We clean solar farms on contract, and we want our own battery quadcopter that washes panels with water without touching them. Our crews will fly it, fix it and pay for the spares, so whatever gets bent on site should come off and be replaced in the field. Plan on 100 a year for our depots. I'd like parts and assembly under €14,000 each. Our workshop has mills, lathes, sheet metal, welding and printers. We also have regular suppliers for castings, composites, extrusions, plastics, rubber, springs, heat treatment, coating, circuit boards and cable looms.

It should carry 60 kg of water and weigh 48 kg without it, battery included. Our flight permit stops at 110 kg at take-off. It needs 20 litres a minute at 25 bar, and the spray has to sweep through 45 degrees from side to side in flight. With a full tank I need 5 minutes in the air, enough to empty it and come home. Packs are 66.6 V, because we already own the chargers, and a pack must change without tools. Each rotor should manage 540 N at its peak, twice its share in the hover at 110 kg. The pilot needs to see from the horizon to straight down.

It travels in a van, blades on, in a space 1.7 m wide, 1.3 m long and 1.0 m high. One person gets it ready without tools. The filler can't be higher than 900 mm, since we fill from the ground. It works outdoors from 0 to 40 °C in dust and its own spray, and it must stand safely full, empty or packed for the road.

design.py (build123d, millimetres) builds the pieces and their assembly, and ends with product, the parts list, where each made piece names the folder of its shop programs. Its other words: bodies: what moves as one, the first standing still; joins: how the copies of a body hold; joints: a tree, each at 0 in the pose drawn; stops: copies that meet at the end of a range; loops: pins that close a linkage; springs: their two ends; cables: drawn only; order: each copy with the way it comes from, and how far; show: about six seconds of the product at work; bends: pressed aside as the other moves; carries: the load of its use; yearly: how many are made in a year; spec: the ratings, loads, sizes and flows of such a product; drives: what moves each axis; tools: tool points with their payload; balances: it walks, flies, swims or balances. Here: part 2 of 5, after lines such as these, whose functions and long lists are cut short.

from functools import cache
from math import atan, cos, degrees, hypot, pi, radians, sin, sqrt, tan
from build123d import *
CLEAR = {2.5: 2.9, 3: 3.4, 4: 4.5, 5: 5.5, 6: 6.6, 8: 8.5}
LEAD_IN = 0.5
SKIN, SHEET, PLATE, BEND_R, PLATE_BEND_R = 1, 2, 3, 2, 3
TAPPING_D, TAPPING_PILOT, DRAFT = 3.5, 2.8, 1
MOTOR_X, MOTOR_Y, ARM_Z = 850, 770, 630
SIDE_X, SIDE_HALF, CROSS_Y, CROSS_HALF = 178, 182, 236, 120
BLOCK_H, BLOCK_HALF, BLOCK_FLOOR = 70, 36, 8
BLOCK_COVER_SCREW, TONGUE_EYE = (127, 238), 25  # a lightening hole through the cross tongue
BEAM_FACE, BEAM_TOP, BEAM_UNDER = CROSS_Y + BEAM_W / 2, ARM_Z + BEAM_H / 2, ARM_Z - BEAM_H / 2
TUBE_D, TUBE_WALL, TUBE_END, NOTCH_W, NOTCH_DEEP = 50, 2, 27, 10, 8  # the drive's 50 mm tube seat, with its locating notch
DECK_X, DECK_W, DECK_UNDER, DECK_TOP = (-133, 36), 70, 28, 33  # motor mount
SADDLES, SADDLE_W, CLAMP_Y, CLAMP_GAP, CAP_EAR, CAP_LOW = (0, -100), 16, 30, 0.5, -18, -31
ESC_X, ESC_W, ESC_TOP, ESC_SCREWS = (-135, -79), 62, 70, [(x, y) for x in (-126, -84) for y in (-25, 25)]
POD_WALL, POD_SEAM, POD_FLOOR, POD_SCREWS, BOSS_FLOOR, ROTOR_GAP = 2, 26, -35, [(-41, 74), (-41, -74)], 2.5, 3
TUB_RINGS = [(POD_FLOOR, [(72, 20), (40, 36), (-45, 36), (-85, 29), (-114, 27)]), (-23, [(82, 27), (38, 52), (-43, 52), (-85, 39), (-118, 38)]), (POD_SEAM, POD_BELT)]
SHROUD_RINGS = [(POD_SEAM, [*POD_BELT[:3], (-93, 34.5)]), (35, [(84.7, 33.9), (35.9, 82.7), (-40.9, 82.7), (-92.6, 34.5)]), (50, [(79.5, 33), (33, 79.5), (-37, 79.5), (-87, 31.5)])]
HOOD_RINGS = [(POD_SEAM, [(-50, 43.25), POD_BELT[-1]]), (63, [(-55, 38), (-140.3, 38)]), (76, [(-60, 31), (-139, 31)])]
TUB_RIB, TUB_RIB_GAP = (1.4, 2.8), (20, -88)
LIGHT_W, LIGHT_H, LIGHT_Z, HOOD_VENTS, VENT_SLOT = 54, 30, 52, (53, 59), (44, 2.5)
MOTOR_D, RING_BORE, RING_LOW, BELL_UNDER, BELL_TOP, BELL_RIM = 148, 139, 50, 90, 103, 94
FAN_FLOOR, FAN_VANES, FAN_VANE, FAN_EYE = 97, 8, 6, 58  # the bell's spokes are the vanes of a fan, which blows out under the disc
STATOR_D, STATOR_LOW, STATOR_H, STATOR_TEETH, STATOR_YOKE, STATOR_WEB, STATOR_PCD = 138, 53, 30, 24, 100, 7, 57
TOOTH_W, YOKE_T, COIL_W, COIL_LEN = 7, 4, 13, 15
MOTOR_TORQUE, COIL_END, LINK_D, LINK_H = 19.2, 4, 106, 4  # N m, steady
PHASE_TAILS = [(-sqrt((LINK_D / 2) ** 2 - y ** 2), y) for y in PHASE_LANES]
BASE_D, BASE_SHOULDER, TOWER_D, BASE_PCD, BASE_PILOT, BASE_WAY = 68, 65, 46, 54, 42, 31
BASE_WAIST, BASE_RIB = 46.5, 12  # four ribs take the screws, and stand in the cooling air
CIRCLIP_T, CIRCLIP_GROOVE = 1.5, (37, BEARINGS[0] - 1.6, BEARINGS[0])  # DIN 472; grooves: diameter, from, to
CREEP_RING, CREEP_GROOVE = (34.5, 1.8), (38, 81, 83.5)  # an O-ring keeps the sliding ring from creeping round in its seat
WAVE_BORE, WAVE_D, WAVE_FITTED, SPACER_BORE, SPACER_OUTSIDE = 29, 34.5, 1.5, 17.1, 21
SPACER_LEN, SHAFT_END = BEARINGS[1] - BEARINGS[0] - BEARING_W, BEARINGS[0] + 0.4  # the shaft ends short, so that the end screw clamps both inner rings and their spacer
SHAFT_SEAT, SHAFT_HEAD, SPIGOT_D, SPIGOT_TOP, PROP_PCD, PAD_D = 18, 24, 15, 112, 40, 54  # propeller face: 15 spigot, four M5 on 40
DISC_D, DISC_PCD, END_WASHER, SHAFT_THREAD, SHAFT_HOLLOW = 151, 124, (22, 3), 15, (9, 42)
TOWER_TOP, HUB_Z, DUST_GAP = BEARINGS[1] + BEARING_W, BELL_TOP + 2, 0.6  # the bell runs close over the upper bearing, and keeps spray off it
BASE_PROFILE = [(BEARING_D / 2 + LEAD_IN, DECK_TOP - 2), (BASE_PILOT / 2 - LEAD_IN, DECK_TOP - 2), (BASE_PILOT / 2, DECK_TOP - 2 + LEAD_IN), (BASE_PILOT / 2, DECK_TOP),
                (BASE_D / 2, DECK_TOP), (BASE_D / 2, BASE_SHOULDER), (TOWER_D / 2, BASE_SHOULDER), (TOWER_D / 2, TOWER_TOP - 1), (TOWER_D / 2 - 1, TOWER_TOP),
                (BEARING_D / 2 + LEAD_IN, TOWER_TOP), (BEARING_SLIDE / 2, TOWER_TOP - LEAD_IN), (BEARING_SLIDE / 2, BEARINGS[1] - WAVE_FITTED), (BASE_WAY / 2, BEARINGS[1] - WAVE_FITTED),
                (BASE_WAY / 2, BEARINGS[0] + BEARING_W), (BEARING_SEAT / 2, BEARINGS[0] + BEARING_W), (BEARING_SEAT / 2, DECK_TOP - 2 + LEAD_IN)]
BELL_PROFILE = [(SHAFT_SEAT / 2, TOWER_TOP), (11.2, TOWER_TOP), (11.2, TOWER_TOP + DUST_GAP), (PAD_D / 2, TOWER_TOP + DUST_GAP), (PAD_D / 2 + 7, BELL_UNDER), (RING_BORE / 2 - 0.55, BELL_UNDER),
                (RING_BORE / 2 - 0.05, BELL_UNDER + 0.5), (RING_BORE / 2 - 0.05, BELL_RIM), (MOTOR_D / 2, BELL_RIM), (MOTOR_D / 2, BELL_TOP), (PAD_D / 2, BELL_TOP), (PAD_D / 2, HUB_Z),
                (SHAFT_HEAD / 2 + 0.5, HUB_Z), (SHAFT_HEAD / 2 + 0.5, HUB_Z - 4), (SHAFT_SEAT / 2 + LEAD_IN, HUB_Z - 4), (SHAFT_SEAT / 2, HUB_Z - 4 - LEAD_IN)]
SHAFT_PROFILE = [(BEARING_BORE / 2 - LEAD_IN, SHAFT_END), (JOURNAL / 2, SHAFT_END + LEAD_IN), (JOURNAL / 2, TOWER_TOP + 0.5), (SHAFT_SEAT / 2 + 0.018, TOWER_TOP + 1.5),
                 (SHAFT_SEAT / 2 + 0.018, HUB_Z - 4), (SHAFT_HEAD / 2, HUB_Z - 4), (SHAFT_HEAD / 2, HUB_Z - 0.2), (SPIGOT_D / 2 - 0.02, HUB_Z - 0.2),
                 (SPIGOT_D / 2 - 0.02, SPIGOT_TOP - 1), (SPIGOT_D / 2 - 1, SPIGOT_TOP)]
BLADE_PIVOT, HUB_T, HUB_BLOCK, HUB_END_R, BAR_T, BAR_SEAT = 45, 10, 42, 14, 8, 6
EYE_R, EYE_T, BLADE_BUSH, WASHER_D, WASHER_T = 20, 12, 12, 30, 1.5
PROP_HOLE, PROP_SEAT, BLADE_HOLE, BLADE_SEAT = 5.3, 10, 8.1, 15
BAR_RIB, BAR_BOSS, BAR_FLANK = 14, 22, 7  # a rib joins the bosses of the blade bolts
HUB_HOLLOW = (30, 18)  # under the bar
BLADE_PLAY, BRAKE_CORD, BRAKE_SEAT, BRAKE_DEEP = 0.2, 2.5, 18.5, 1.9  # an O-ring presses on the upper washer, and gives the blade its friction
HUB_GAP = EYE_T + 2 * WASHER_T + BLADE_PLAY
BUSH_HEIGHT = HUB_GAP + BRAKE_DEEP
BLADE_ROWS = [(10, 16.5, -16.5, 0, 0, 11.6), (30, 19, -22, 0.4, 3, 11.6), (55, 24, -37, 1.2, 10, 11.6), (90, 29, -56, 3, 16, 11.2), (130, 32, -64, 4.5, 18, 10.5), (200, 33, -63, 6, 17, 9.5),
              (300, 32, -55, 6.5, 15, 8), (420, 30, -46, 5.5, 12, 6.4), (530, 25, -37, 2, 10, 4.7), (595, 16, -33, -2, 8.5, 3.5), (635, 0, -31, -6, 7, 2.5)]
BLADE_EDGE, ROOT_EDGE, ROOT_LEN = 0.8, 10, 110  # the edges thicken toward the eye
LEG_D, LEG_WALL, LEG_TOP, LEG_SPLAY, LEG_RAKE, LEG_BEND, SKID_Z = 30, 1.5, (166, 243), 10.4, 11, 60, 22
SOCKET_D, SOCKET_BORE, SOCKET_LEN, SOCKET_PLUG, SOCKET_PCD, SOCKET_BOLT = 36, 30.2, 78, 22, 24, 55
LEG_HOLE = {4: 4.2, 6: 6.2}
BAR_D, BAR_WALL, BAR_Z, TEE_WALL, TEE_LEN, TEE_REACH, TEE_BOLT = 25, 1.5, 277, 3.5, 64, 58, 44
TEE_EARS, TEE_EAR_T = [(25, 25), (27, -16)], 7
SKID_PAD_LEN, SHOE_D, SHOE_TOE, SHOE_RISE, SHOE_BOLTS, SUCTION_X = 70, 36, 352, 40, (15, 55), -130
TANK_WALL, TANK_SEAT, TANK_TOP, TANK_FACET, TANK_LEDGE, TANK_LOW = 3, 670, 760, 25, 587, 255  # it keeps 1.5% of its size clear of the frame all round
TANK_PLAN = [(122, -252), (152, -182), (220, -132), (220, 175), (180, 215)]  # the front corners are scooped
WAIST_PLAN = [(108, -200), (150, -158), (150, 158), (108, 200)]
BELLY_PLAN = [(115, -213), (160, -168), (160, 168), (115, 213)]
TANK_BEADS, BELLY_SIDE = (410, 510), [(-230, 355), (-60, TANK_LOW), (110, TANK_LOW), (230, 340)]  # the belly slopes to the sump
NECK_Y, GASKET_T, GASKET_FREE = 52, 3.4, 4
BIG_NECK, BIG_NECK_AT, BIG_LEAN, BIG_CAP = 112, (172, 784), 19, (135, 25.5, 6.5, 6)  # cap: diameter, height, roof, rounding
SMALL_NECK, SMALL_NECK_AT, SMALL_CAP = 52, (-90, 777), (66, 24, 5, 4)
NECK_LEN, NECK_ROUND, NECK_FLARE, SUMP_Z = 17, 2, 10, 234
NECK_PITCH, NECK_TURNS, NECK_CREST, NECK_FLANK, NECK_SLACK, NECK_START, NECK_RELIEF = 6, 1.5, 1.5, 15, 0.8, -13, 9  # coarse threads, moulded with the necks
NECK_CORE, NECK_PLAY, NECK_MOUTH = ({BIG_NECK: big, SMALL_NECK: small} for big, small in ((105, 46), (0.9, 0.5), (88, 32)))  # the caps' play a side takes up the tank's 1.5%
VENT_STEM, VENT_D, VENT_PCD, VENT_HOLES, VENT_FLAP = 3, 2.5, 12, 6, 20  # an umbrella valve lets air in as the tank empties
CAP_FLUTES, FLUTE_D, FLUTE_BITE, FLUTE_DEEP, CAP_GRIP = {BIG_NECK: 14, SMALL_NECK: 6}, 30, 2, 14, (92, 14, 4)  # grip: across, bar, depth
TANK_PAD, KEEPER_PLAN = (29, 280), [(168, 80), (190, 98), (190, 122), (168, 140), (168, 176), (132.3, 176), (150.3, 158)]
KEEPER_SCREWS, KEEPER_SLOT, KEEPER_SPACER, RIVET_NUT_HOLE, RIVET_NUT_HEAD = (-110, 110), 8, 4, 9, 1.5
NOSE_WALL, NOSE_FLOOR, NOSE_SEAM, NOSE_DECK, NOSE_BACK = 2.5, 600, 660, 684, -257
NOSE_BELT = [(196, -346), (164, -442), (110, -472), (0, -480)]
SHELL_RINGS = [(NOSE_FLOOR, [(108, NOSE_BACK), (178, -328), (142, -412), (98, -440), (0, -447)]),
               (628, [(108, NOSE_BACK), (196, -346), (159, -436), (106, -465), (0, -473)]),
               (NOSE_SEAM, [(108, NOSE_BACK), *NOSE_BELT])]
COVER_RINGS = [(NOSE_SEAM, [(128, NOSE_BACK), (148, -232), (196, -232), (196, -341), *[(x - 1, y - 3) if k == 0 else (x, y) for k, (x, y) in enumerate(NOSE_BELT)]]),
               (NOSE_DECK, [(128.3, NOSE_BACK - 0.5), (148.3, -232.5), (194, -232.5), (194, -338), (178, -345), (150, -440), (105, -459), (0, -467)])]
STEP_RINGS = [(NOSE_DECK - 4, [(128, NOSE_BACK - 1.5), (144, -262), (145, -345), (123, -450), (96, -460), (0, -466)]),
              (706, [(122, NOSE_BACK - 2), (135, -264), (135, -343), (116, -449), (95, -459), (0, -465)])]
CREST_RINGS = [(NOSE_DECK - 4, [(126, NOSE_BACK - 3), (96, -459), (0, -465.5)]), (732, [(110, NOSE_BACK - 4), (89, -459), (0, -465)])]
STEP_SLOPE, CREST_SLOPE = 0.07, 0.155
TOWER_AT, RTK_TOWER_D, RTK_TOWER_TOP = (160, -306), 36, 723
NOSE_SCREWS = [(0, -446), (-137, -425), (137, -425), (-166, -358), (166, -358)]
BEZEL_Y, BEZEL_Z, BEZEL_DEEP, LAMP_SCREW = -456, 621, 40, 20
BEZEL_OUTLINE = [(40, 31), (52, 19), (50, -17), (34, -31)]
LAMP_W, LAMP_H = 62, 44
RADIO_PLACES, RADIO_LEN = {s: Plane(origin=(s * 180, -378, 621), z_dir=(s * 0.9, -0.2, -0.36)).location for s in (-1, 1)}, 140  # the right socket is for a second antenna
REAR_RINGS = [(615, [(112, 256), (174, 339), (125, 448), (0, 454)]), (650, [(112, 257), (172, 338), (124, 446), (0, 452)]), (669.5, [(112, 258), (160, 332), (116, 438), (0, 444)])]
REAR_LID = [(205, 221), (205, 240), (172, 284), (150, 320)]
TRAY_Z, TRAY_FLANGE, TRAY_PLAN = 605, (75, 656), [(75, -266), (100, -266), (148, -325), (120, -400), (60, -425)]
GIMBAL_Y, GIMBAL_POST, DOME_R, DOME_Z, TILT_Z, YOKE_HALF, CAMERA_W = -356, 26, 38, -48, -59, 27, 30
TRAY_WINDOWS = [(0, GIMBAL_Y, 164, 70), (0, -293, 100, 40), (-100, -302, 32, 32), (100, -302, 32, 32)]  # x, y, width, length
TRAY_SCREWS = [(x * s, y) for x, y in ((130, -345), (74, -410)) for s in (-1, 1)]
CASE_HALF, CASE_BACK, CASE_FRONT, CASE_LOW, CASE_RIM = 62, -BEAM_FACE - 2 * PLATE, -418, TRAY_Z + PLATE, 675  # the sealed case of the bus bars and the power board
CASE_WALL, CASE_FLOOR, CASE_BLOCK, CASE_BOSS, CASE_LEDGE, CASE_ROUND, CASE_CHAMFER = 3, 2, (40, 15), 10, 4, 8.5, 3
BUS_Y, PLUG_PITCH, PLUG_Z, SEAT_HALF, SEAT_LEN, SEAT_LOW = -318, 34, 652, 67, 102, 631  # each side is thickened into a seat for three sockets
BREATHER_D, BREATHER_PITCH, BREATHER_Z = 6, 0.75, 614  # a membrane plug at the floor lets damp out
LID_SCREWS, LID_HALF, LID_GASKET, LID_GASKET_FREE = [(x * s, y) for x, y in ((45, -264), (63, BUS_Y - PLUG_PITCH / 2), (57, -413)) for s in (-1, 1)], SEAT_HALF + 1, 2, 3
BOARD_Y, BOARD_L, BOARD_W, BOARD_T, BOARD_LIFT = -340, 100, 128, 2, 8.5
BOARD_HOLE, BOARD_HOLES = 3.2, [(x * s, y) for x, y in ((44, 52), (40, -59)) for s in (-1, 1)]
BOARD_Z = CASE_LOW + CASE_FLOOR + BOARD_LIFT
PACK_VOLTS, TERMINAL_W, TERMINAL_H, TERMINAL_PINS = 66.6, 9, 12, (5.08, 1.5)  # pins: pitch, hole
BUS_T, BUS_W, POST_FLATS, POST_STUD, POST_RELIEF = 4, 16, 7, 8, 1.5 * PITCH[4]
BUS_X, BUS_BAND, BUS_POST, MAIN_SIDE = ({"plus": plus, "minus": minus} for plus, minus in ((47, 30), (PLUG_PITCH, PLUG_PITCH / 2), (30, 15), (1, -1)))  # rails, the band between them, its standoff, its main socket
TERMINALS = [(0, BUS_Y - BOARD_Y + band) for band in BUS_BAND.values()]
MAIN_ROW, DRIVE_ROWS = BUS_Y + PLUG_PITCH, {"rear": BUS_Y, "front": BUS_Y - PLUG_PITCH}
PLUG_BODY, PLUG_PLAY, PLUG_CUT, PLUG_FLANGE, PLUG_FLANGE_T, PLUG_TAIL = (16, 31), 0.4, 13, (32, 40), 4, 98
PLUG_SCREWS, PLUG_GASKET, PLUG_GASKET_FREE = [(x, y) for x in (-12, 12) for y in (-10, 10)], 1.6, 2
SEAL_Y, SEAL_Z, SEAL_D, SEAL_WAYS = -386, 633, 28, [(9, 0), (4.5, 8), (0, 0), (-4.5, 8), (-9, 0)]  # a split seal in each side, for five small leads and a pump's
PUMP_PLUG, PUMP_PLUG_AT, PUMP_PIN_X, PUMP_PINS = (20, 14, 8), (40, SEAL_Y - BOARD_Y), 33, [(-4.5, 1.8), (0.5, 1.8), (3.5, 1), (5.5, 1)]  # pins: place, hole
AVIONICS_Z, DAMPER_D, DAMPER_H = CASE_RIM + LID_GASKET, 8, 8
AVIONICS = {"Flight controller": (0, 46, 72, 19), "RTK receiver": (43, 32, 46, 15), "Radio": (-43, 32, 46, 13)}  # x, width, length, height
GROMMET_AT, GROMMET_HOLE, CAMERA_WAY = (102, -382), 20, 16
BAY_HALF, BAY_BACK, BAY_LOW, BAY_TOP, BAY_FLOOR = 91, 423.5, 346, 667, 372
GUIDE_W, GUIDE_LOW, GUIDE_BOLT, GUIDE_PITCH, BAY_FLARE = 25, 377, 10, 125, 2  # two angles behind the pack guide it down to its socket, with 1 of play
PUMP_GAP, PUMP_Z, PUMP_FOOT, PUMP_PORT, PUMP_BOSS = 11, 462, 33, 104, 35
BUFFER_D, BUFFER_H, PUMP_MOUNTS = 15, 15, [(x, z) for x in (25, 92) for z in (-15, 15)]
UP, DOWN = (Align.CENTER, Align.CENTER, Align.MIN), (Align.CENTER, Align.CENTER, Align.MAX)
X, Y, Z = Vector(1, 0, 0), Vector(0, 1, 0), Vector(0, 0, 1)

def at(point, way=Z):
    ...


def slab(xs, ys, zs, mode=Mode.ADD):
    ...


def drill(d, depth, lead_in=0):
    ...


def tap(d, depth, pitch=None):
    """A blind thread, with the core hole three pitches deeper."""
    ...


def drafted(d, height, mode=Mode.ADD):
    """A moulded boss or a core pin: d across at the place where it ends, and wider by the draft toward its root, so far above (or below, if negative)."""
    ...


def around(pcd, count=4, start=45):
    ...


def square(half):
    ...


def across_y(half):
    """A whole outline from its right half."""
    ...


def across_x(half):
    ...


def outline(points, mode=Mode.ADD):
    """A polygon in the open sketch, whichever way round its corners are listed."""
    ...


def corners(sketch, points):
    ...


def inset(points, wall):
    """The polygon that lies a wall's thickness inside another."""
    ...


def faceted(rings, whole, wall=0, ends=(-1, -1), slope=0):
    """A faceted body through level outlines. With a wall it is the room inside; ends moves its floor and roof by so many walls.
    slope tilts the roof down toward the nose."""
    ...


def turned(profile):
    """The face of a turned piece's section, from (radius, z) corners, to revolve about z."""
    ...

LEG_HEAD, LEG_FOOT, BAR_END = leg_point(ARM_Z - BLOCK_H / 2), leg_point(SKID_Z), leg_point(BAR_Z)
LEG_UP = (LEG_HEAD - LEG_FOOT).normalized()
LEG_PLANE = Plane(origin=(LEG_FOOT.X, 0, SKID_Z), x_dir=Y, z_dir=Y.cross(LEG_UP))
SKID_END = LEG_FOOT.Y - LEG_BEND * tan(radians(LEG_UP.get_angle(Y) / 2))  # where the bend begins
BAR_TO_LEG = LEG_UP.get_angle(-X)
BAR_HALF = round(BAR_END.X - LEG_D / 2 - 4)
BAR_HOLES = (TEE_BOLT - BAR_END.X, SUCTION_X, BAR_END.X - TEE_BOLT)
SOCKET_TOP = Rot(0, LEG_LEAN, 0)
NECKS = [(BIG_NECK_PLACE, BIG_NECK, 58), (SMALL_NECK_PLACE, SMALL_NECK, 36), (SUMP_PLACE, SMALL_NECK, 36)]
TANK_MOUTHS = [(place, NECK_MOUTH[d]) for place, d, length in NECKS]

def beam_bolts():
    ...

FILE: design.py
def make_pod_tub():
    with BuildPart() as bosses:
        with Locations(*[(x, y, POD_SEAM) for x, y in POD_SCREWS]):
            drafted(2 * TAPPING_D, -30)
        add(faceted(TUB_RINGS, across_x, POD_WALL / 2), mode=Mode.INTERSECT)
    with BuildPart() as tub:
        add(faceted(TUB_RINGS, across_x))
        add(faceted(TUB_RINGS, across_x, POD_WALL, (1, 0.1)), mode=Mode.SUBTRACT)
        add(bosses.part)
        with Locations(*[(x, y, POD_SEAM) for x, y in POD_SCREWS]):
            drill(TAPPING_PILOT, 8)
        with Locations(*[(x, 0, CAP_LOW) for x in SADDLES]):
            drafted(10, POD_FLOOR + POD_WALL - CAP_LOW)
            Hole(CLEAR[4] / 2)
        with BuildSketch(Plane.YZ.offset(SADDLES[1] - SADDLE_W / 2 - 1)):
            Circle(TUBE_D / 2 + 0.5)
            outline(across_y([(TUBE_D / 2 + 0.1, -4), (TUBE_D / 2 + 1.5, POD_SEAM + 1)]))
        extrude(amount=-40, mode=Mode.SUBTRACT)
        with BuildSketch(Plane.XY.offset(POD_FLOOR)):  # a rib round each end of the underside
            floor = across_x(TUB_RINGS[0][1])
            outline(inset(floor, 0.5))
            outline(inset(floor, 0.5 + TUB_RIB[0]), Mode.SUBTRACT)
            outline(across_x([(x, DECK_W) for x in TUB_RIB_GAP]), Mode.SUBTRACT)
        extrude(amount=-TUB_RIB[1])
        with BuildSketch(Plane.XY.offset(POD_FLOOR)):  # drains and cooling air
            with Locations((sum(SADDLES) / 2, 0)), GridLocations(11, 1, 7, 1):
                SlotOverall(46, 6.5, rotation=90)
        extrude(amount=POD_WALL, mode=Mode.SUBTRACT)
    return tub.part


def screw_wells(places, floor):
    """The core pins over the screws' heads."""
    with BuildPart() as wells:
        with Locations(*[(x, y, floor) for x, y in places]):
            drafted(7.2, 60)
    return wells.part


def well_walls(places, seam, roofs):
    """Tubes from the seam up into the roof, round those pins."""
    with BuildPart() as walls:
        with Locations(*[(x, y, seam) for x, y in places]):
            drafted(11, 60)
        add(roofs, mode=Mode.INTERSECT)
    return walls.part


def shroud_body(wall=0):
    return faceted(SHROUD_RINGS, across_x, wall) + faceted(HOOD_RINGS, across_x, wall)


def make_pod_shroud():
    with BuildPart() as shroud:
        add(shroud_body())
        add(shroud_body(POD_WALL), mode=Mode.SUBTRACT)
        add(well_walls(POD_SCREWS, POD_SEAM, shroud_body(POD_WALL / 2)))
        add(screw_wells(POD_SCREWS, POD_SEAM + BOSS_FLOOR), mode=Mode.SUBTRACT)
        with Locations(*POD_SCREWS):
            Hole(2)
        with Locations((0, 0, HOOD_RINGS[-1][0])):
            drafted(MOTOR_D + 2 * ROTOR_GAP, POD_SEAM - HOOD_RINGS[-1][0], Mode.SUBTRACT)
        with BuildSketch(Plane.XZ):  # cooling air for the controller
            with Locations(*[(sum(ESC_X) / 2 - 3, z) for z in HOOD_VENTS]):
                SlotOverall(*VENT_SLOT)
        extrude(amount=DECK_W, both=True, mode=Mode.SUBTRACT)
        with BuildSketch(Plane.YZ.offset(ESC_X[0])):
            with Locations((0, LIGHT_Z)):
                RectangleRounded(LIGHT_W, LIGHT_H, 5)
        extrude(amount=-10, mode=Mode.SUBTRACT)
    return shroud.part


def speed_controller():
    with BuildPart() as case:
        slab(ESC_X, (-ESC_W / 2, ESC_W / 2), (DECK_TOP, ESC_TOP - 7))
        fillet(case.edges().filter_by(Axis.Z), 4)
        with Locations((sum(ESC_X) / 2, 0, ESC_TOP - 7)), GridLocations(1, 7, 1, 8):
            Box(ESC_X[1] - ESC_X[0] - 6, 2, 7, align=UP)
        with Locations(*[at((x, y, DECK_TOP), -Z) for x, y in ESC_SCREWS]):
            drill(4, 9)
    return case.part


def arm_light():
    with BuildPart() as lens:
        with BuildSketch(Plane.YZ.offset(ESC_X[0])):
            with Locations((0, LIGHT_Z)):
                RectangleRounded(LIGHT_W + 2, LIGHT_H + 2, 5)
        extrude(amount=-2.5)
    return lens.part


# ---------------------------------------------------------------- motor
def make_motor_base():
    with BuildPart() as base:
        revolve(turned(BASE_PROFILE), Axis.Z)
        for d, low, high in (CIRCLIP_GROOVE, CREEP_GROOVE):
            with Locations((0, 0, high)):
                drill(d, high - low)
        with BuildSketch(Plane.XY.offset(DECK_TOP)) as bays:
            Circle(BASE_D)
            Circle(BASE_WAIST / 2, mode=Mode.SUBTRACT)
            with PolarLocations(0, 2, 45, 180):
                Rectangle(3 * BASE_D, BASE_RIB, mode=Mode.SUBTRACT)
            fillet(bays.vertices().filter_by(lambda v: hypot(v.X, v.Y) < BASE_D / 2), 6.5)
        extrude(amount=BASE_SHOULDER - DECK_TOP, mode=Mode.SUBTRACT)
        with Locations(*[at((x, y, DECK_TOP), -Z) for x, y in around(BASE_PCD)]):
            tap(6, 13)
        with Locations(*[(x, y, BASE_SHOULDER) for x, y in around(STATOR_PCD)]):
            tap(4, 11)
    return base.part


def stator_stack():
    with BuildPart() as stator:
        with BuildSketch(Plane.XY.offset(STATOR_LOW)):
            Circle(STATOR_D / 2)
            Circle(STATOR_D / 2 - 2.5, mode=Mode.SUBTRACT)
            with PolarLocations(STATOR_D / 2, STATOR_TEETH, 180 / STATOR_TEETH):
                Rectangle(8, 3, mode=Mode.SUBTRACT)
            with PolarLocations((STATOR_YOKE + STATOR_D) / 4 - 1, STATOR_TEETH):
                Rectangle((STATOR_D - STATOR_YOKE) / 2, TOOTH_W)
            Circle(STATOR_YOKE / 2)
            Circle(STATOR_YOKE / 2 - YOKE_T, mode=Mode.SUBTRACT)
        extrude(amount=STATOR_H)
        with Locations((0, 0, BASE_SHOULDER)):
            Cylinder(STATOR_YOKE / 2 - YOKE_T + 1, STATOR_WEB, align=UP)
        Hole(TOWER_D / 2 + 0.02)
        with Locations(*around(STATOR_PCD)):
            Hole(CLEAR[4] / 2)
    return stator.part


def windings():
    with BuildPart() as coils:
        with BuildSketch(Plane.YZ.offset(STATOR_YOKE / 2 + 0.5)):
            with Locations((0, STATOR_LOW + STATOR_H / 2)):
                RectangleRounded(COIL_W, STATOR_H + 2 * COIL_END, 4)
                Rectangle(TOOTH_W, STATOR_H, mode=Mode.SUBTRACT)
        coil = extrude(amount=COIL_LEN, mode=Mode.PRIVATE)
        with PolarLocations(0, STATOR_TEETH):
            add(coil)
        with BuildSketch(Plane.XY.offset(STATOR_LOW - COIL_END + 0.5)):  # the ring of phase links
            Circle(LINK_D / 2 + 3)
            Circle(LINK_D / 2 - 3, mode=Mode.SUBTRACT)
        extrude(amount=-LINK_H)
        with Locations(*[(x, y, DECK_TOP + 2) for x, y in PHASE_TAILS]):  # its three sleeved tails
            Cylinder(2.5, STATOR_LOW - COIL_END - DECK_TOP - 3, align=UP)
    return coils.part


def magnet_ring():
    with BuildPart() as ring:
        revolve(turned([(RING_BORE / 2 + 2, RING_LOW), (MOTOR_D / 2, RING_LOW), (MOTOR_D / 2, BELL_RIM), (RING_BORE / 2, BELL_RIM), (RING_BORE / 2, BELL_UNDER - 1),
                        (RING_BORE / 2 + 2.5, BELL_UNDER - 1), (RING_BORE / 2 + 2.5, STATOR_LOW + STATOR_H), (RING_BORE / 2, STATOR_LOW + STATOR_H), (RING_BORE / 2, STATOR_LOW), (RING_BORE / 2 + 2, STATOR_LOW)]), Axis.Z)
        with Locations((0, 0, STATOR_LOW)), PolarLocations(RING_BORE / 2, 28):  # gaps between the magnets
            Box(3.6, 2, STATOR_H, align=UP, mode=Mode.SUBTRACT)
    return ring.part


def make_motor_bell():
    with BuildPart() as bell:
        revolve(turned(BELL_PROFILE), Axis.Z)
        for floor, radius in ((TOWER_TOP, RING_BORE / 2 - 3.5), (FAN_FLOOR, MOTOR_D)):  # windows over the windings, and outlets over the rim
            with BuildSketch(Plane.XY.offset(floor)) as ways:
                Circle(radius)
                Circle(FAN_EYE / 2, mode=Mode.SUBTRACT)
                with PolarLocations(0, FAN_VANES // 2, angular_range=180):
                    Rectangle(3 * MOTOR_D, FAN_VANE, mode=Mode.SUBTRACT)
                fillet(ways.vertices(), 6.5)
            extrude(amount=HUB_Z - floor, mode=Mode.SUBTRACT)
        with Locations(*around(PROP_PCD)):
            Hole(5 / 2)
        with Locations(*around(DISC_PCD, start=0)):
            Hole(3 / 2)
    return bell.part


def make_motor_shaft():
    with BuildPart() as shaft:
        revolve(turned([(0, SHAFT_END), *SHAFT_PROFILE, (0, SPIGOT_TOP)]), Axis.Z)
        with Locations(at((0, 0, SHAFT_END), -Z)):
            tap(6, SHAFT_THREAD)
        with Locations((0, 0, SPIGOT_TOP)):
            drill(*SHAFT_HOLLOW)
    return shaft.part


def make_motor_disc():
    with BuildPart() as disc:
        with BuildSketch():
            Circle(DISC_D / 2)
            Circle(PAD_D / 2 + 0.2, mode=Mode.SUBTRACT)
            with Locations(*around(DISC_PCD, start=0)):
                Circle(CLEAR[3] / 2, mode=Mode.SUBTRACT)
        extrude(amount=SKIN)
    return disc.part


# ---------------------------------------------------------------- propeller
def hub_outline():
    half, tip = HUB_BLOCK / 2, BLADE_PIVOT + HUB_END_R
    with BuildSketch() as plan:
        outline(across_x([(tip, HUB_END_R - 1), (half, half), (-half, half), (-tip, HUB_END_R - 1)]))
        fillet(plan.vertices().filter_by(lambda v: abs(v.X) > BLADE_PIVOT), HUB_END_R - 2)
    return plan.sketch

def make_prop_hub():
    with BuildPart() as hub:
        extrude(hub_outline(), amount=HUB_T)
        slab((-HUB_BLOCK / 2, HUB_BLOCK / 2), (-HUB_BLOCK / 2, HUB_BLOCK / 2), (HUB_T, HUB_T + HUB_GAP))  # the blades stop against it
        with Locations(at((0, 0, 0), -Z)):
            drill(SPIGOT_D, HUB_T + HUB_GAP, LEAD_IN)
        with Locations((0, 0, HUB_T + HUB_GAP)):
            drill(*HUB_HOLLOW)
        with Locations(*around(PROP_PCD)):
            Hole(PROP_HOLE / 2)
        with Locations((-BLADE_PIVOT, 0), (BLADE_PIVOT, 0)):
            Hole(8 / 2)
    return hub.part


def make_hub_bar():
    with BuildPart() as bar:
        extrude(hub_outline(), amount=BAR_FLANK)
        with BuildSketch(Plane.XY.offset(BAR_FLANK)) as rib:
            Rectangle(2 * BLADE_PIVOT, BAR_RIB)
            with Locations((-BLADE_PIVOT, 0), (BLADE_PIVOT, 0)):
                Circle(BAR_BOSS / 2)
            fillet(rib.vertices().filter_by(lambda v: abs(abs(v.Y) - BAR_RIB / 2) < 0.01), 8)
        extrude(amount=BAR_T - BAR_FLANK)
        with Locations(*[(x, y, BAR_T) for x, y in around(PROP_PCD)]):
            drill(PROP_SEAT, BAR_T - BAR_SEAT)
            drill(PROP_HOLE, BAR_T)
        with Locations((-BLADE_PIVOT, 0, BAR_T), (BLADE_PIVOT, 0, BAR_T)):
            drill(BLADE_SEAT, BAR_T - BAR_SEAT)
            drill(BLADE_HOLE, BAR_T)
        with Locations(*[at((x, 0, 0), -Z) for x in (-BLADE_PIVOT, BLADE_PIVOT)]):
            drill(BRAKE_SEAT, BRAKE_DEEP)
    return bar.part


def blade_point(row, u, side=0):
    """A point of a section, u from the leading edge to the trailing edge: on the back (1), the face (-1) or the camber line (0)."""
    x, lead, trail, z, angle, thick = row
    y = lead + (trail - lead) * u
    camber = 4 * u * (1 - u) * (lead - trail) * 0.04 * min(angle / 10, 1)
    fullness = sin(pi * u ** (1 - 0.5 * min(angle / 6, 1))) ** 1.2 if 0 < u < 1 else 0
    edge = max(BLADE_EDGE, ROOT_EDGE - (ROOT_EDGE - BLADE_EDGE) * x / ROOT_LEN)
    return Vector(x, y, z + y * tan(radians(angle)) + camber + side * (edge + (thick - edge) * fullness) / 2)


BLADE_STATIONS = [0, 0.06, 0.18, 0.35, 0.55, 0.75, 0.9, 1]


def blade_section(row):
    back, face = ([blade_point(row, u, side) for u in BLADE_STATIONS] for side in (1, -1))
    return Wire([Edge.make_spline(back, parameters=BLADE_STATIONS), Edge.make_line(back[-1], face[-1]),
                 Edge.make_spline(face, parameters=BLADE_STATIONS), Edge.make_line(face[0], back[0])])


@cache
def blade_ccw():
    """A catalogue blade, with a solid eye and a root as thick as the eye."""
    with BuildPart() as blade:
        add(Solid.make_loft([blade_section(row) for row in BLADE_ROWS]))
        Cylinder(EYE_R, EYE_T, rotation=(0, 0, 180))
        Hole(BLADE_BUSH / 2 + 0.1)
    return blade.part


def blade_cw():
    with BuildPart() as blade:
        add(blade_ccw().mirror(Plane.XZ))
    return blade.part


def make_blade_bush():
    with BuildPart() as bush:
        Cylinder(BLADE_BUSH / 2, BUSH_HEIGHT, align=UP)
        chamfer(bush.edges().filter_by(GeomType.CIRCLE), LEAD_IN)
        Hole(BLADE_HOLE / 2)
    return bush.part


# ---------------------------------------------------------------- landing gear
def leg_path():
    head, foot = (LEG_PLANE.to_local_coords(p) for p in (LEG_HEAD - LEG_UP * SOCKET_PLUG, LEG_FOOT))
    return [(head.X, head.Y), (foot.X, 0), (-foot.X, 0), (-head.X, head.Y)]


def socket_place(sx, sy):
    up = Vector(sx * LEG_UP.X, sy * LEG_UP.Y, LEG_UP.Z)
    return Plane(origin=(sx * LEG_HEAD.X, sy * LEG_HEAD.Y, LEG_HEAD.Z), x_dir=Z - up * up.Z, z_dir=up).location


def tee_place(sx, sy):
    up = Vector(sx * LEG_UP.X, sy * LEG_UP.Y, LEG_UP.Z)
    return Plane(origin=(sx * BAR_END.X, sy * BAR_END.Y, BAR_Z), x_dir=-sx * X + up * up.X * sx, z_dir=up).location


def shoe_bolts():
    """On the middle line of the skid's bend, which begins at the origin."""
    return [(LEG_BEND * sin(radians(a)), LEG_BEND * (1 - cos(radians(a)))) for a in SHOE_BOLTS]


def leg_holes():
    """The mouths and sizes of the cross holes, for the bolts of the sockets, the tees and the shoes."""
    upper = [(LEG_PLANE.location.inverse() * place(1, sy) * at((0, LEG_D / 2, -down), Y), LEG_HOLE[d]) for sy in (-1, 1) for place, down, d in ((socket_place, SOCKET_BOLT, 6), (tee_place, 0, 4))]
    return upper + [(Pos(s * (SKID_END + x), y, LEG_D / 2), LEG_HOLE[4]) for s in (-1, 1) for x, y in shoe_bolts()]


def make_leg_frame():
    with BuildPart() as leg:
        with BuildLine() as path:
            FilletPolyline(*leg_path(), radius=LEG_BEND)
        with BuildSketch(Plane(origin=path.line @ 0, z_dir=path.line % 0)):
            Circle(LEG_D / 2)
            Circle(LEG_D / 2 - LEG_WALL, mode=Mode.SUBTRACT)
        sweep(path=path.line)
        for mouth, d in leg_holes():
            with Locations(mouth * Pos(0, 0, 1)):
                drill(d, LEG_D + 2)
    return leg.part


def make_leg_socket():
    with BuildPart() as socket:
        with Locations((0, 0, 5)):
            Cylinder(SOCKET_D / 2, SOCKET_LEN + 5, align=DOWN)
        chamfer(socket.faces().sort_by(Axis.Z)[0].edges(), 1.5)
        split(bisect_by=Plane(SOCKET_TOP), keep=Keep.BOTTOM)
        with Locations(at((0, 0, -SOCKET_LEN), -Z)):
            drill(SOCKET_BORE, SOCKET_LEN - SOCKET_PLUG, 1)
        with Locations(*[SOCKET_TOP * Pos(x, y) for x, y in around(SOCKET_PCD)]):
            tap(6, 14)
        with Locations(at((0, 0, -SOCKET_BOLT), Y)):
            Hole(LEG_HOLE[6] / 2)
    return socket.part


def make_crossbar():
    with BuildPart() as bar:
        with BuildSketch(Plane.YZ):
            Circle(BAR_D / 2)
            Circle(BAR_D / 2 - BAR_WALL, mode=Mode.SUBTRACT)
        extrude(amount=BAR_HALF, both=True)
        with Locations(*[at((x, 0, 0), Y) for x in BAR_HOLES]):
            Hole(LEG_HOLE[4] / 2)
    return bar.part


TEE_BRANCH = Rot(0, BAR_TO_LEG, 0)
TEE_BOLTS = [(Vector(0, 0, 0), LEG_D / 2 + TEE_WALL), ((TEE_BRANCH * Pos(0, 0, TEE_BOLT)).position, BAR_D / 2 + TEE_WALL), *[(Vector(x, 0, z), TEE_EAR_T) for x, z in TEE_EARS]]


def make_tee_half_a():
    with BuildPart() as tee:
        Cylinder(LEG_D / 2 + TEE_WALL, TEE_LEN)
        with Locations(TEE_BRANCH):
            Cylinder(BAR_D / 2 + TEE_WALL, TEE_REACH, align=UP)
        with BuildSketch(Plane.XZ):
            outline([(0, -TEE_LEN / 2), (24, -TEE_LEN / 2 + 5), (TEE_REACH - 2, -4), (TEE_REACH - 6, 23), (24, TEE_LEN / 2), (0, TEE_LEN / 2)])
        extrude(amount=TEE_EAR_T, both=True)
        for point, height in TEE_BOLTS[:2]:
            with Locations(at(point, Y)):
                Cylinder(5.5, height + 0.5, align=UP)
        split(bisect_by=Plane(origin=(0, 0.3, 0), z_dir=Y))
        Hole(LEG_D / 2)
        with Locations(TEE_BRANCH):
            Cylinder(BAR_D / 2, TEE_REACH + 10, align=UP, mode=Mode.SUBTRACT)
        with Locations(*[at(point, Y) for point, height in TEE_BOLTS]):
            Hole(CLEAR[4] / 2)
        with Locations(*[at(point + Y * height, Y) for point, height in TEE_BOLTS[2:]]):
            Cylinder(5, 20, align=UP, mode=Mode.SUBTRACT)
    return tee.part


def make_tee_half_b():
    with BuildPart() as tee:
        add(make_tee_half_a().mirror(Plane.XZ))
    return tee.part


def make_skid_shoe():
    """Bolted round a skid's bend, it carries the pad out to the corner. The bend begins at the origin, and rises toward +y."""
    r, toe, heel = SHOE_D / 2, round(SHOE_TOE - SKID_END), round(SHOE_TOE - SKID_PAD_LEN - SKID_END) - 2
    with BuildPart() as shoe:
        with BuildSketch(Plane.YZ.offset(heel)):
            Circle(r)
            Rectangle(SHOE_RISE, SHOE_D, align=(Align.MIN, Align.CENTER))
        extrude(amount=toe - heel)
        chamfer(shoe.faces().sort_by(Axis.X)[-1].edges().filter_by(GeomType.LINE).filter_by(Axis.Y, reverse=True), 4)
        with Locations((0, LEG_BEND)):
            Cylinder(LEG_BEND - 7, SHOE_D, mode=Mode.SUBTRACT)
            Cylinder(LEG_BEND, LEG_D + 0.2, mode=Mode.SUBTRACT)
            Torus(LEG_BEND, LEG_D / 2 + 0.1, mode=Mode.SUBTRACT)
        with BuildSketch(Plane.YZ):
            Circle(LEG_D / 2 + 0.1)
            Rectangle(SHOE_RISE, LEG_D + 0.2, align=(Align.MIN, Align.CENTER))
        extrude(amount=heel, mode=Mode.SUBTRACT)
        with Locations(*shoe_bolts()):
            Hole(CLEAR[4] / 2)
    return shoe.part


def make_skid_pad():
    with BuildPart() as pad:
        with BuildSketch():
            Circle(SKID_Z)
            Circle(SHOE_D / 2, mode=Mode.SUBTRACT)
            with Locations((0, -5)):
                Rectangle(3 * SKID_Z, 2 * SKID_Z, align=(Align.CENTER, Align.MIN), mode=Mode.SUBTRACT)
        extrude(amount=SKID_PAD_LEN / 2, both=True)
    return pad.part


# ---------------------------------------------------------------- tank
def neck_ridge(d, start, turns, play=0):
    """The thread from a height upward, in half turns; with play it is the cap's groove, which bears on the ridge's lower flank."""
    inner, outer, slack = NECK_CORE[d] / 2 - 0.5, d / 2 + play, NECK_SLACK * bool(play)
    half = [(r, NECK_CREST / 2 + (d / 2 - r) * tan(radians(NECK_FLANK))) for r in (inner, outer)]
    section = turned([*[(r, -z - slack / 20) for r, z in half], *[(r, z + slack) for r, z in reversed(half)]])
    section = section if play else section.fillet_2d(0.7, section.vertices().sort_by(Axis.X)[-2:])
    piece = Solid.sweep(section, Helix(NECK_PITCH, NECK_PITCH / 2, d / 2, mode=Mode.PRIVATE), is_frenet=True)
    return [Location((0, 0, start + k * NECK_PITCH / 2), (0, 0, 180 * k)) * piece for k in range(round(2 * turns))]


@cache
def tank_body(rim):
    """Without its threads; rim is the rounding of the necks."""
    with BuildPart() as top:
        with BuildSketch(Plane.XY.offset(TANK_SEAT)):
            outline(across_y(TANK_PLAN))
        extrude(amount=TANK_TOP - TANK_SEAT)
        chamfer(top.faces().sort_by(Axis.Z)[-1].edges(), TANK_FACET)
        fillet(top.edges(), 12)
    with BuildPart() as belly:
        with BuildSketch(Plane.XY.offset(TANK_LOW)):
            outline(across_y(BELLY_PLAN))
        extrude(amount=TANK_LEDGE - TANK_LOW)
        with BuildSketch(Plane.YZ):
            outline([*BELLY_SIDE, (BELLY_SIDE[-1][0], TANK_SEAT), (BELLY_SIDE[0][0], TANK_SEAT)])
        extrude(amount=SIDE_X, both=True, mode=Mode.INTERSECT)
        fillet(belly.edges(), 8)
        with BuildSketch(Plane.XZ):  # beads that stiffen the sides
            with Locations(*across_y([(BELLY_PLAN[1][0] + 36, z) for z in TANK_BEADS])):
                Circle(40)
        extrude(amount=MOTOR_Y, both=True, mode=Mode.SUBTRACT)
    with BuildPart() as tank:
        with BuildSketch(Plane.XY.offset(TANK_LEDGE - 30)) as waist:
            outline(across_y(WAIST_PLAN))
            fillet(waist.vertices(), 20)
        extrude(amount=TANK_SEAT - TANK_LEDGE + 60)
        add([top.part, belly.part])
        for z, radius in ((TANK_LEDGE, 1.5), (TANK_SEAT, 2)):
            root = Pos(0, 0, z - TANK_LEDGE + 30) * waist.sketch
            fillet(tank.edges().filter_by_position(Axis.Z, z - 0.01, z + 0.01).filter_by(lambda edge: root.distance_to(edge.center()) < 0.01), radius)
        for place, d, length in NECKS:
            with BuildPart(mode=Mode.PRIVATE) as neck:
                r = NECK_CORE[d] / 2
                flare = [(r, -NECK_LEN), (d / 2 + NECK_FLARE, -length)] if d == BIG_NECK else [(r, -length)]
                revolve(turned([(0, 0), (r, 0), *flare, (0, -length)]), Axis.Z)
                fillet(neck.faces().sort_by(Axis.Z)[-1].edges(), rim)
            add(place * neck.part)
        for root, radius in (((0, NECK_Y, TANK_LOW), 4), ((SMALL_NECK_AT[0], NECK_Y, TANK_TOP), 1.5)):
            fillet(tank.edges().filter_by(GeomType.CIRCLE).sort_by_distance(root)[0], radius)
    return tank.part


@cache
def tank_outside():
    with BuildPart() as tank:
        add(tank_body(NECK_ROUND))
        for place, d, length in NECKS:
            add([place * half for half in neck_ridge(d, NECK_START, NECK_TURNS)])
    return tank.part


def make_tank():
    with BuildPart() as tank:
        add(tank_outside())
        add(offset(tank_body(NECK_ROUND + TANK_WALL), -TANK_WALL, mode=Mode.PRIVATE), mode=Mode.SUBTRACT)  # the melt gathers in the rims
        for place, d in TANK_MOUTHS:
            with Locations(place):
                drill(d, TANK_WALL + 2)
    return tank.part


def cap_bore(neck, roof, rim):
    """From the rim to the relief behind the thread, as (radius, z)."""
    core, root = NECK_CORE[neck] / 2 + NECK_PLAY[neck], neck / 2 + NECK_PLAY[neck]
    return [(core + 1, rim), (core, rim + 1), (core, GASKET_T - NECK_RELIEF), (root + 0.2, GASKET_T - NECK_RELIEF), (root + 0.2, roof)]


def cap_groove(neck):
    return neck_ridge(neck, NECK_START - NECK_PITCH, NECK_TURNS + 1, NECK_PLAY[neck])


def cap_blank(neck, size):
    """From the neck's rim at z = 0; the gasket lies between rim and roof, in the thread's relief."""
    d, height, roof, rounding = size
    top, rim = GASKET_T + roof, GASKET_T + roof - height
    with BuildPart() as cap:
        revolve(turned([(0, top), (d / 2, top), (d / 2, rim + 1), (d / 2 - 1, rim), *cap_bore(neck, GASKET_T, rim), (0, GASKET_T)]), Axis.Z)
        fillet(cap.faces().sort_by(Axis.Z)[-1].edges(), rounding)
        add(cap_groove(neck), mode=Mode.SUBTRACT)
        with Locations((0, 0, top)), PolarLocations((d + FLUTE_D) / 2 - FLUTE_BITE, CAP_FLUTES[neck]):
            drill(FLUTE_D, FLUTE_DEEP)
    return cap.part


def make_large_cap():
    across, bar, depth = CAP_GRIP
    with BuildPart() as cap:
        add(cap_blank(BIG_NECK, BIG_CAP))
        with BuildSketch(Plane.XY.offset(GASKET_T + BIG_CAP[2])) as grip:
            Circle(across / 2)
            Rectangle(2 * across, bar, mode=Mode.SUBTRACT)
            fillet(grip.vertices(), 8.5)
        extrude(amount=-depth, mode=Mode.SUBTRACT)
    return cap.part


def make_small_cap():
    with BuildPart() as cap:
        add(cap_blank(SMALL_NECK, SMALL_CAP))
        Hole(VENT_STEM / 2)
        with Locations(*around(VENT_PCD, VENT_HOLES, 0)):
            Hole(VENT_D / 2)
    return cap.part


def washer(bore, d, thick):
    with BuildPart() as ring:
        Cylinder(d / 2, thick, align=UP)
        Hole(bore / 2)
    return ring.part


def make_end_washer():
    return washer(CLEAR[6], *END_WASHER)


def make_bearing_spacer():
    return washer(SPACER_BORE, SPACER_OUTSIDE, SPACER_LEN)


def make_blade_washer():
    return washer(BLADE_BUSH + 0.2, WASHER_D, WASHER_T)


def make_large_gasket():
    return washer(NECK_MOUTH[BIG_NECK] - 1, BIG_NECK + 2 * NECK_PLAY[BIG_NECK], GASKET_FREE)


def make_small_gasket():
    return washer(NECK_MOUTH[SMALL_NECK] - 1, SMALL_NECK + 2 * NECK_PLAY[SMALL_NECK], GASKET_FREE)


def make_tank_pad():
    with BuildPart() as pad:
        with BuildSketch():
            RectangleRounded(*TANK_PAD, 3)
        extrude(amount=TANK_SEAT - BEAM_TOP)
    return pad.part


def make_tank_keeper():
    """Reaches into the tank's waist, over the ledge of its belly; its horns hold the waist's corners, and its slots let it be set against each tank."""
    with BuildPart() as keeper:
        with BuildSketch() as plan:
            outline(across_x(KEEPER_PLAN))
            fillet(plan.vertices(), 2)
            with Locations(*[(SIDE_X, y) for y in KEEPER_SCREWS]):
                SlotCenterToCenter(KEEPER_SLOT, CLEAR[6], mode=Mode.SUBTRACT)
        extrude(amount=PLATE)
    return keeper.part


# ---------------------------------------------------------------- nose and rear cover
def nose_body(wall=0):
    with BuildPart() as body:
        for rings, slope in ((COVER_RINGS, 0), (STEP_RINGS, STEP_SLOPE), (CREST_RINGS, CREST_SLOPE)):
            add(faceted(rings, across_y, wall, slope=slope))
        with Locations(*[(x, y, RTK_TOWER_TOP - wall) for x, y in across_y([TOWER_AT])]):
            Cone(RTK_TOWER_D / 2 + 3 - wall, RTK_TOWER_D / 2 - wall, RTK_TOWER_TOP - NOSE_DECK + 1, align=DOWN)
    return body.part


def make_nose_cover():
    with BuildPart() as cover:
        add(nose_body())
        add(nose_body(NOSE_WALL), mode=Mode.SUBTRACT)
        for s in (-1, 1):  # the skirt clears the corner blocks and forks
            with BuildSketch(Plane.XY.offset(NOSE_SEAM)):
                with Locations((s * (SHELL_RINGS[0][1][0][0] + 50), NOSE_BELT[0][1] + 68)):
                    Rectangle(100, 120)
            extrude(amount=14, taper=3, mode=Mode.SUBTRACT)
        with BuildSketch(Plane.XY.offset(NOSE_SEAM)):  # and the back wall clears the power case
            with Locations((0, NOSE_BACK)):
                Rectangle(2 * LID_HALF + 6, 20)
        extrude(amount=AVIONICS_Z + SHEET + 1.5 - NOSE_SEAM, taper=3, mode=Mode.SUBTRACT)
        add(well_walls(NOSE_SCREWS, NOSE_SEAM, nose_body(NOSE_WALL / 2)))
        add(screw_wells(NOSE_SCREWS, NOSE_SEAM + BOSS_FLOOR), mode=Mode.SUBTRACT)
        with Locations(*[(x, y, NOSE_SEAM) for x, y in NOSE_SCREWS]):
            Hole(2)
    return cover.part


def make_nose_shell():
    half = BEZEL_OUTLINE[1][0] + 0.5
    with BuildPart() as room:
        add(faceted(SHELL_RINGS, across_y, NOSE_WALL, (1, 0.1)))
        slab((-half - NOSE_WALL, half + NOSE_WALL), (BEZEL_Y + NOSE_WALL, -MOTOR_Y), (0, NOSE_SEAM + 5), Mode.SUBTRACT)
        slab((-104, 104), (NOSE_BACK + 1, NOSE_BACK - 5), (NOSE_FLOOR + NOSE_WALL, NOSE_SEAM + 5))
    with BuildPart() as shell:
        add(faceted(SHELL_RINGS, across_y))
        slab((-half, half), (BEZEL_Y, -MOTOR_Y), (0, NOSE_SEAM - 1.5), Mode.SUBTRACT)
        add(room.part, mode=Mode.SUBTRACT)
        for x, y in NOSE_SCREWS:  # bosses for the cover, each on a rib to the wall
            with Locations((x, y, NOSE_SEAM)):
                Cylinder(4.5, 12, align=DOWN)
            with BuildPart(mode=Mode.PRIVATE) as rib:
                slab((x, 1.4 * x or 3), (y - 1.5, y + 1.5 if x else BEZEL_Y), (NOSE_SEAM - 6, NOSE_SEAM - 1.5))
                add(faceted(SHELL_RINGS, across_y, NOSE_WALL / 2), mode=Mode.INTERSECT)
            add(rib.part)
            with Locations((x, y, NOSE_SEAM)):
                drill(TAPPING_PILOT, 12)
        with Locations(*[(x, y, TRAY_Z) for x, y in TRAY_SCREWS]):
            Cylinder(5, TRAY_Z - NOSE_FLOOR - 1, align=DOWN)
            drill(4.5, TRAY_Z - NOSE_FLOOR)
        with Locations(*RADIO_PLACES.values()):
            Cylinder(7, 24, align=DOWN)
            drill(6.5, 24)
        with Locations(*[place * Pos(0, 0, -16) for place in RADIO_PLACES.values()]):
            drill(11, 14)
        for s in (-1, 1):
            with Locations(at((s * 140, -289, 645), (s, 1, 0))):  # the arms' leads come in here
                Box(60, 60, 30, mode=Mode.SUBTRACT)
            with Locations((s * GROMMET_AT[0], GROMMET_AT[1], TRAY_Z)):
                drill(GROMMET_HOLE, 10)
            with Locations(at((s * LAMP_SCREW, BEZEL_Y + 5, BEZEL_Z), Y)):
                drill(CLEAR[3], 10)
        with Locations(at((0, BEZEL_Y + 5, BEZEL_Z), Y)):
            drill(12, 10)
        with Locations(*[(x, GIMBAL_Y + y, TRAY_Z) for x, y in square(GIMBAL_POST)]):
            drill(CLEAR[2.5], 10)
        with Locations((0, GIMBAL_Y, TRAY_Z)):
            drill(CAMERA_WAY, 10)
    return shell.part


def make_lamp_bezel():
    """Its back lies on y = 0."""
    with BuildPart() as bezel:
        with BuildSketch(Plane.XZ):
            outline(across_y(BEZEL_OUTLINE))
        extrude(amount=BEZEL_DEEP)
        chamfer(bezel.faces().sort_by(Axis.Y)[0].edges(), 6)
        with BuildSketch(Plane.XZ.offset(NOSE_WALL)):
            RectangleRounded(LAMP_W + 0.6, LAMP_H + 0.6, 3)
        extrude(amount=BEZEL_DEEP, mode=Mode.SUBTRACT)
        for s in (-1, 1):
            slab((s * (LAMP_W / 2 + 3), s * (BEZEL_OUTLINE[2][0] - 3)), (0, 7 - BEZEL_DEEP), (-15, 18), Mode.SUBTRACT)
        with Locations(at((0, 0, 0), Y)):
            drill(12, NOSE_WALL)
        with Locations(*[at((x, 0, 0), Y) for x in (-LAMP_SCREW, LAMP_SCREW)]):
            drill(CLEAR[3], NOSE_WALL)
    return bezel.part


def bay_mouth():
    """The opening for the pack, which flares upward."""
    deck = REAR_RINGS[-1][0]
    with BuildPart() as mouth:
        with BuildSketch(Plane.XY.offset(deck - NOSE_WALL)):
            Rectangle(2 * (BAY_HALF - SHEET), BAY_BACK - SHEET, align=(Align.CENTER, Align.MIN))
        with BuildSketch(Plane.XY.offset(deck)):
            Rectangle(2 * (BAY_HALF - SHEET + BAY_FLARE), BAY_BACK - SHEET + BAY_FLARE, align=(Align.CENTER, Align.MIN))
        loft()
    return mouth.part


def make_rear_cover():
    """A skirt round the battery bay, with a lid over each rear corner block."""
    deck = REAR_RINGS[-1][0]
    with BuildPart() as cover:
        add(faceted(REAR_RINGS, across_y))
        add(faceted(REAR_RINGS, across_y, NOSE_WALL), mode=Mode.SUBTRACT)
        with BuildSketch(Plane.YZ):
            outline([(200, 600), (322, 600), (318, deck - NOSE_WALL), (200, deck - NOSE_WALL)])
        extrude(amount=MOTOR_X, both=True, mode=Mode.SUBTRACT)
        with BuildSketch(Plane.XY.offset(deck)):
            outline(across_y(REAR_LID))
        extrude(amount=-NOSE_WALL)
        with Locations(*[(x, y, ARM_Z + BLOCK_H / 2) for x, y in across_y([BLOCK_COVER_SCREW])]):
            drafted(10, deck - NOSE_WALL - ARM_Z - BLOCK_H / 2)
            Hole(CLEAR[4] / 2)
        add(bay_mouth(), mode=Mode.SUBTRACT)
    return cover.part


# ---------------------------------------------------------------- sheet metal
def tray_floor():
    with BuildSketch() as plan:
        outline(across_y([(TRAY_FLANGE[0], -BEAM_FACE - PLATE), *TRAY_PLAN]))
        fillet(corners(plan, across_y(TRAY_PLAN)), 3)
        for x, y, width, length in TRAY_WINDOWS:
            with Locations((x, y)):
                RectangleRounded(width, length, 10, mode=Mode.SUBTRACT)
        with Locations(*[(s * GROMMET_AT[0], GROMMET_AT[1]) for s in (-1, 1)]):
            Circle(GROMMET_HOLE / 2 + 4, mode=Mode.SUBTRACT)
        with Locations(*TRAY_SCREWS, *LID_SCREWS[-2:]):
            Circle(CLEAR[4] / 2, mode=Mode.SUBTRACT)
    return plan.sketch


def make_avionics_tray():
    back, half = -BEAM_FACE - PLATE, TRAY_FLANGE[0]
    with BuildPart() as tray:
        extrude(Pos(0, 0, TRAY_Z) * tray_floor(), amount=PLATE)
        slab((-half, half), (back - PLATE, back), (TRAY_Z, TRAY_FLANGE[1]))
        for y, z, radius in ((back, TRAY_Z, PLATE_BEND_R + PLATE), (back - PLATE, TRAY_Z + PLATE, PLATE_BEND_R)):
            fillet(tray.edges().filter_by(Axis.X).sort_by_distance((0, y, z))[0], radius)
        with Locations(*[at((x, back, z), Y) for x, z in beam_bolts()]):
            drill(CLEAR[5], PLATE)
    return tray.part


def unit_screws(name):
    x, width, length, height = AVIONICS[name]
    return [(side, y * (length / 2 - 8)) for side in ((8 - width / 2, width / 2 - 8) if name == "Flight controller" else (0,)) for y in (-1, 1)]


def avionics_screws():
    return [(AVIONICS[name][0] + x, BOARD_Y + y) for name in AVIONICS for x, y in unit_screws(name)]


def power_sockets():
    """Each one's piece and its place on the seat: x along the wall, y up, z outward."""
    rows = [*[("Drive plug", s, y) for s in (1, -1) for y in DRIVE_ROWS.values()], *[(pole.title() + " plug", s, MAIN_ROW) for pole, s in MAIN_SIDE.items()]]
    return [(piece, Plane(origin=(s * SEAT_HALF, y, PLUG_Z), x_dir=s * Y, z_dir=s * X).location) for piece, s, y in rows]


def plug_outline(play=0):
    with BuildSketch() as sketch:
        SlotOverall(PLUG_BODY[1] + play, PLUG_BODY[0] + play, rotation=90)
    return sketch.sketch


def seat_plan():
    with BuildSketch() as plan:
        with Locations((0, BUS_Y)):
            Rectangle(2 * SEAT_HALF, SEAT_LEN)
    return plan.sketch


def case_plan(half=CASE_HALF):
    with BuildSketch() as plan:
        with Locations((0, (CASE_BACK + CASE_FRONT) / 2)):
            RectangleRounded(2 * half, CASE_BACK - CASE_FRONT, 3)
    return plan.sketch

def case_room(ledges=False):
    """Inside the rim, between the blocks for the frame's bolts and the bosses for the lid; under the board, between its ledges."""
    (block, deep), side, back, front = CASE_BLOCK, CASE_HALF - CASE_WALL, CASE_BACK - CASE_WALL, CASE_FRONT + CASE_WALL
    (_, rear_y), (front_x, front_y) = BOARD_HOLES[1::2]
    with BuildSketch() as room:
        if ledges:
            near, far = BOARD_Y + rear_y - CASE_LEDGE, BOARD_Y + front_y + CASE_LEDGE
            outline(across_y([(block, back), (block, near), (side, near), (side, far), (front_x - CASE_LEDGE, far), (front_x - CASE_LEDGE, front)]))
        else:
            outline(across_y([(block, back), (block, CASE_BACK - deep), (side, CASE_BACK - deep), (side, front)]))
        with Locations(*LID_SCREWS[-2:]):
            Circle(CASE_BOSS / 2, mode=Mode.SUBTRACT)
        offset(amount=-CASE_ROUND)
        offset(amount=CASE_ROUND)
    return room.sketch


def make_power_case():
    """Seals the bus bars and the board in. Bolted to the cross beam and to the tray, it also makes the nose a stiff box."""
    floor = CASE_LOW + CASE_FLOOR
    with BuildPart() as case:
        extrude(Pos(0, 0, CASE_LOW) * case_plan(), amount=CASE_RIM - CASE_LOW)
        extrude(Pos(0, 0, SEAT_LOW) * seat_plan(), amount=CASE_RIM - SEAT_LOW)
        with BuildSketch(Plane.YZ):  # clears the tray's bend
            with Locations((CASE_BACK, CASE_LOW)):
                Rectangle(CASE_CHAMFER * sqrt(2), CASE_CHAMFER * sqrt(2), rotation=45)
        extrude(amount=CASE_HALF, both=True, mode=Mode.SUBTRACT)
        extrude(Pos(0, 0, BOARD_Z) * case_room(), amount=CASE_RIM - BOARD_Z, dir=Z, mode=Mode.SUBTRACT)
        with BuildSketch(Plane.XY.offset(floor)):  # the board lies on four ledges
            add(case_room(ledges=True))
        extrude(amount=BOARD_LIFT, mode=Mode.SUBTRACT)
        with Locations(*[(x, BOARD_Y + y, BOARD_Z) for x, y in BOARD_HOLES]):
            tap(3, 7)
        with Locations(*[(x, y, CASE_RIM) for x, y in LID_SCREWS]):
            tap(3, 8)
        with Locations(*[at((x, y, CASE_LOW), -Z) for x, y in LID_SCREWS[-2:]]):
            tap(4, 9)
        with Locations(*[at((x, CASE_BACK, z), Y) for x, z in beam_bolts()]):
            tap(5, 10.5)
        for piece, place in power_sockets():
            extrude(place * plug_outline(PLUG_PLAY), amount=-PLUG_CUT, mode=Mode.SUBTRACT)
            with Locations(*[place * Pos(screw) for screw in PLUG_SCREWS]):
                tap(3, 5.2)
        with Locations(at((0, CASE_FRONT, BREATHER_Z), -Y)):
            drill(BREATHER_D, CASE_WALL)
        with Locations(*[at((s * CASE_HALF, SEAL_Y, SEAL_Z), s * X) for s in (-1, 1)]):
            drill(SEAL_D, 10, LEAD_IN)
    return case.part


def make_lid_gasket():
    """Closed-cell EPDM sponge, soft enough for the thin lid to squeeze it between its screws too."""
    with BuildPart() as gasket:
        with BuildSketch():
            add([case_plan(), seat_plan()])
            add(case_room(), mode=Mode.SUBTRACT)
            with Locations(*LID_SCREWS):
                Circle(CLEAR[3] / 2, mode=Mode.SUBTRACT)
        extrude(amount=LID_GASKET_FREE)
    return gasket.part


def make_socket_gasket():
    with BuildPart() as gasket:
        with BuildSketch():
            RectangleRounded(*PLUG_FLANGE, 3)
            add(plug_outline(PLUG_PLAY), mode=Mode.SUBTRACT)
            with Locations(*PLUG_SCREWS):
                Circle(CLEAR[3] / 2, mode=Mode.SUBTRACT)
        extrude(amount=PLUG_GASKET_FREE)
    return gasket.part


def bus_screws(pole):
    """Each one's size, length and place on a bar, from the middle of its rails."""
    drives = [(5, 10, (s * BUS_X[pole], y - BUS_Y)) for s in (1, -1) for y in DRIVE_ROWS.values()]
    return [(8, 12, (MAIN_SIDE[pole] * BUS_X[pole], MAIN_ROW - BUS_Y)), *drives, (4, 10, (0, BUS_BAND[pole]))]


def bus_bar(pole):
    """Joins one main socket to the four drive sockets and to the board."""
    with BuildPart() as bar:
        with BuildSketch() as plan:
            with GridLocations(2 * BUS_X[pole], 1, 2, 1):
                SlotCenterToCenter(2 * PLUG_PITCH, BUS_W, rotation=90)
            with Locations((0, BUS_BAND[pole])):
                Rectangle(2 * BUS_X[pole], BUS_W)
            fillet(corners(plan, [(s * (BUS_X[pole] - BUS_W / 2), BUS_BAND[pole] + t * BUS_W / 2) for s, t in square(1) if t * BUS_BAND[pole] < PLUG_PITCH]), 3)
            for d, length, place in bus_screws(pole):
                with Locations(place):
                    Circle(CLEAR[d] / 2, mode=Mode.SUBTRACT)
        extrude(amount=BUS_T)
    return bar.part


def make_plus_bar():
    return bus_bar("plus")


def make_minus_bar():
    return bus_bar("minus")


def make_avionics_deck():
    """The lid of the power case, with the sealed avionics on top."""
    with BuildPart() as deck:
        with BuildSketch():
            add(case_plan(LID_HALF))
            with Locations(*LID_SCREWS, *avionics_screws()):
                Circle(CLEAR[3] / 2, mode=Mode.SUBTRACT)
        extrude(amount=SHEET)
    return deck.part


def make_power_board():
    with BuildPart() as board:
        with BuildSketch():
            Rectangle(BOARD_L, BOARD_W)
            with Locations(*BOARD_HOLES):
                Circle(BOARD_HOLE / 2, mode=Mode.SUBTRACT)
            for along, hole in PUMP_PINS:
                with Locations(*[(s * PUMP_PIN_X, PUMP_PLUG_AT[1] + s * along) for s in (-1, 1)]):
                    Circle(hole / 2, mode=Mode.SUBTRACT)
            with Locations(*TERMINALS), Locations(*square(TERMINAL_PINS[0] / 2)):
                Circle(TERMINAL_PINS[1] / 2, mode=Mode.SUBTRACT)
        extrude(amount=BOARD_T)
    return board.part


def make_pump_plate():
    """Drawn flat: its y is the height above the floor."""
    edge = [(16, PUMP_Z + 30), (16, PUMP_Z - 25), (116, PUMP_Z - 25), (116, PUMP_Z + 25), (64, PUMP_Z + 40), (64, BEAM_TOP - 4)]
    with BuildPart() as plate:
        with BuildSketch() as plan:
            outline(across_y(edge))
            fillet(plan.vertices(), 5)
            with Locations((0, PUMP_Z + 85)):
                RectangleRounded(36, 80, 10, mode=Mode.SUBTRACT)
            with Locations((0, ARM_Z - 2)):
                RectangleRounded(76, 42, 10, mode=Mode.SUBTRACT)
            with Locations(*beam_bolts()):
                Circle(CLEAR[5] / 2, mode=Mode.SUBTRACT)
            with Locations(*[(s * (PUMP_GAP + x), PUMP_Z + z) for x, z in PUMP_MOUNTS for s in (-1, 1)]):
                Circle(CLEAR[4] / 2, mode=Mode.SUBTRACT)
        extrude(amount=PLATE)
    return plate.part
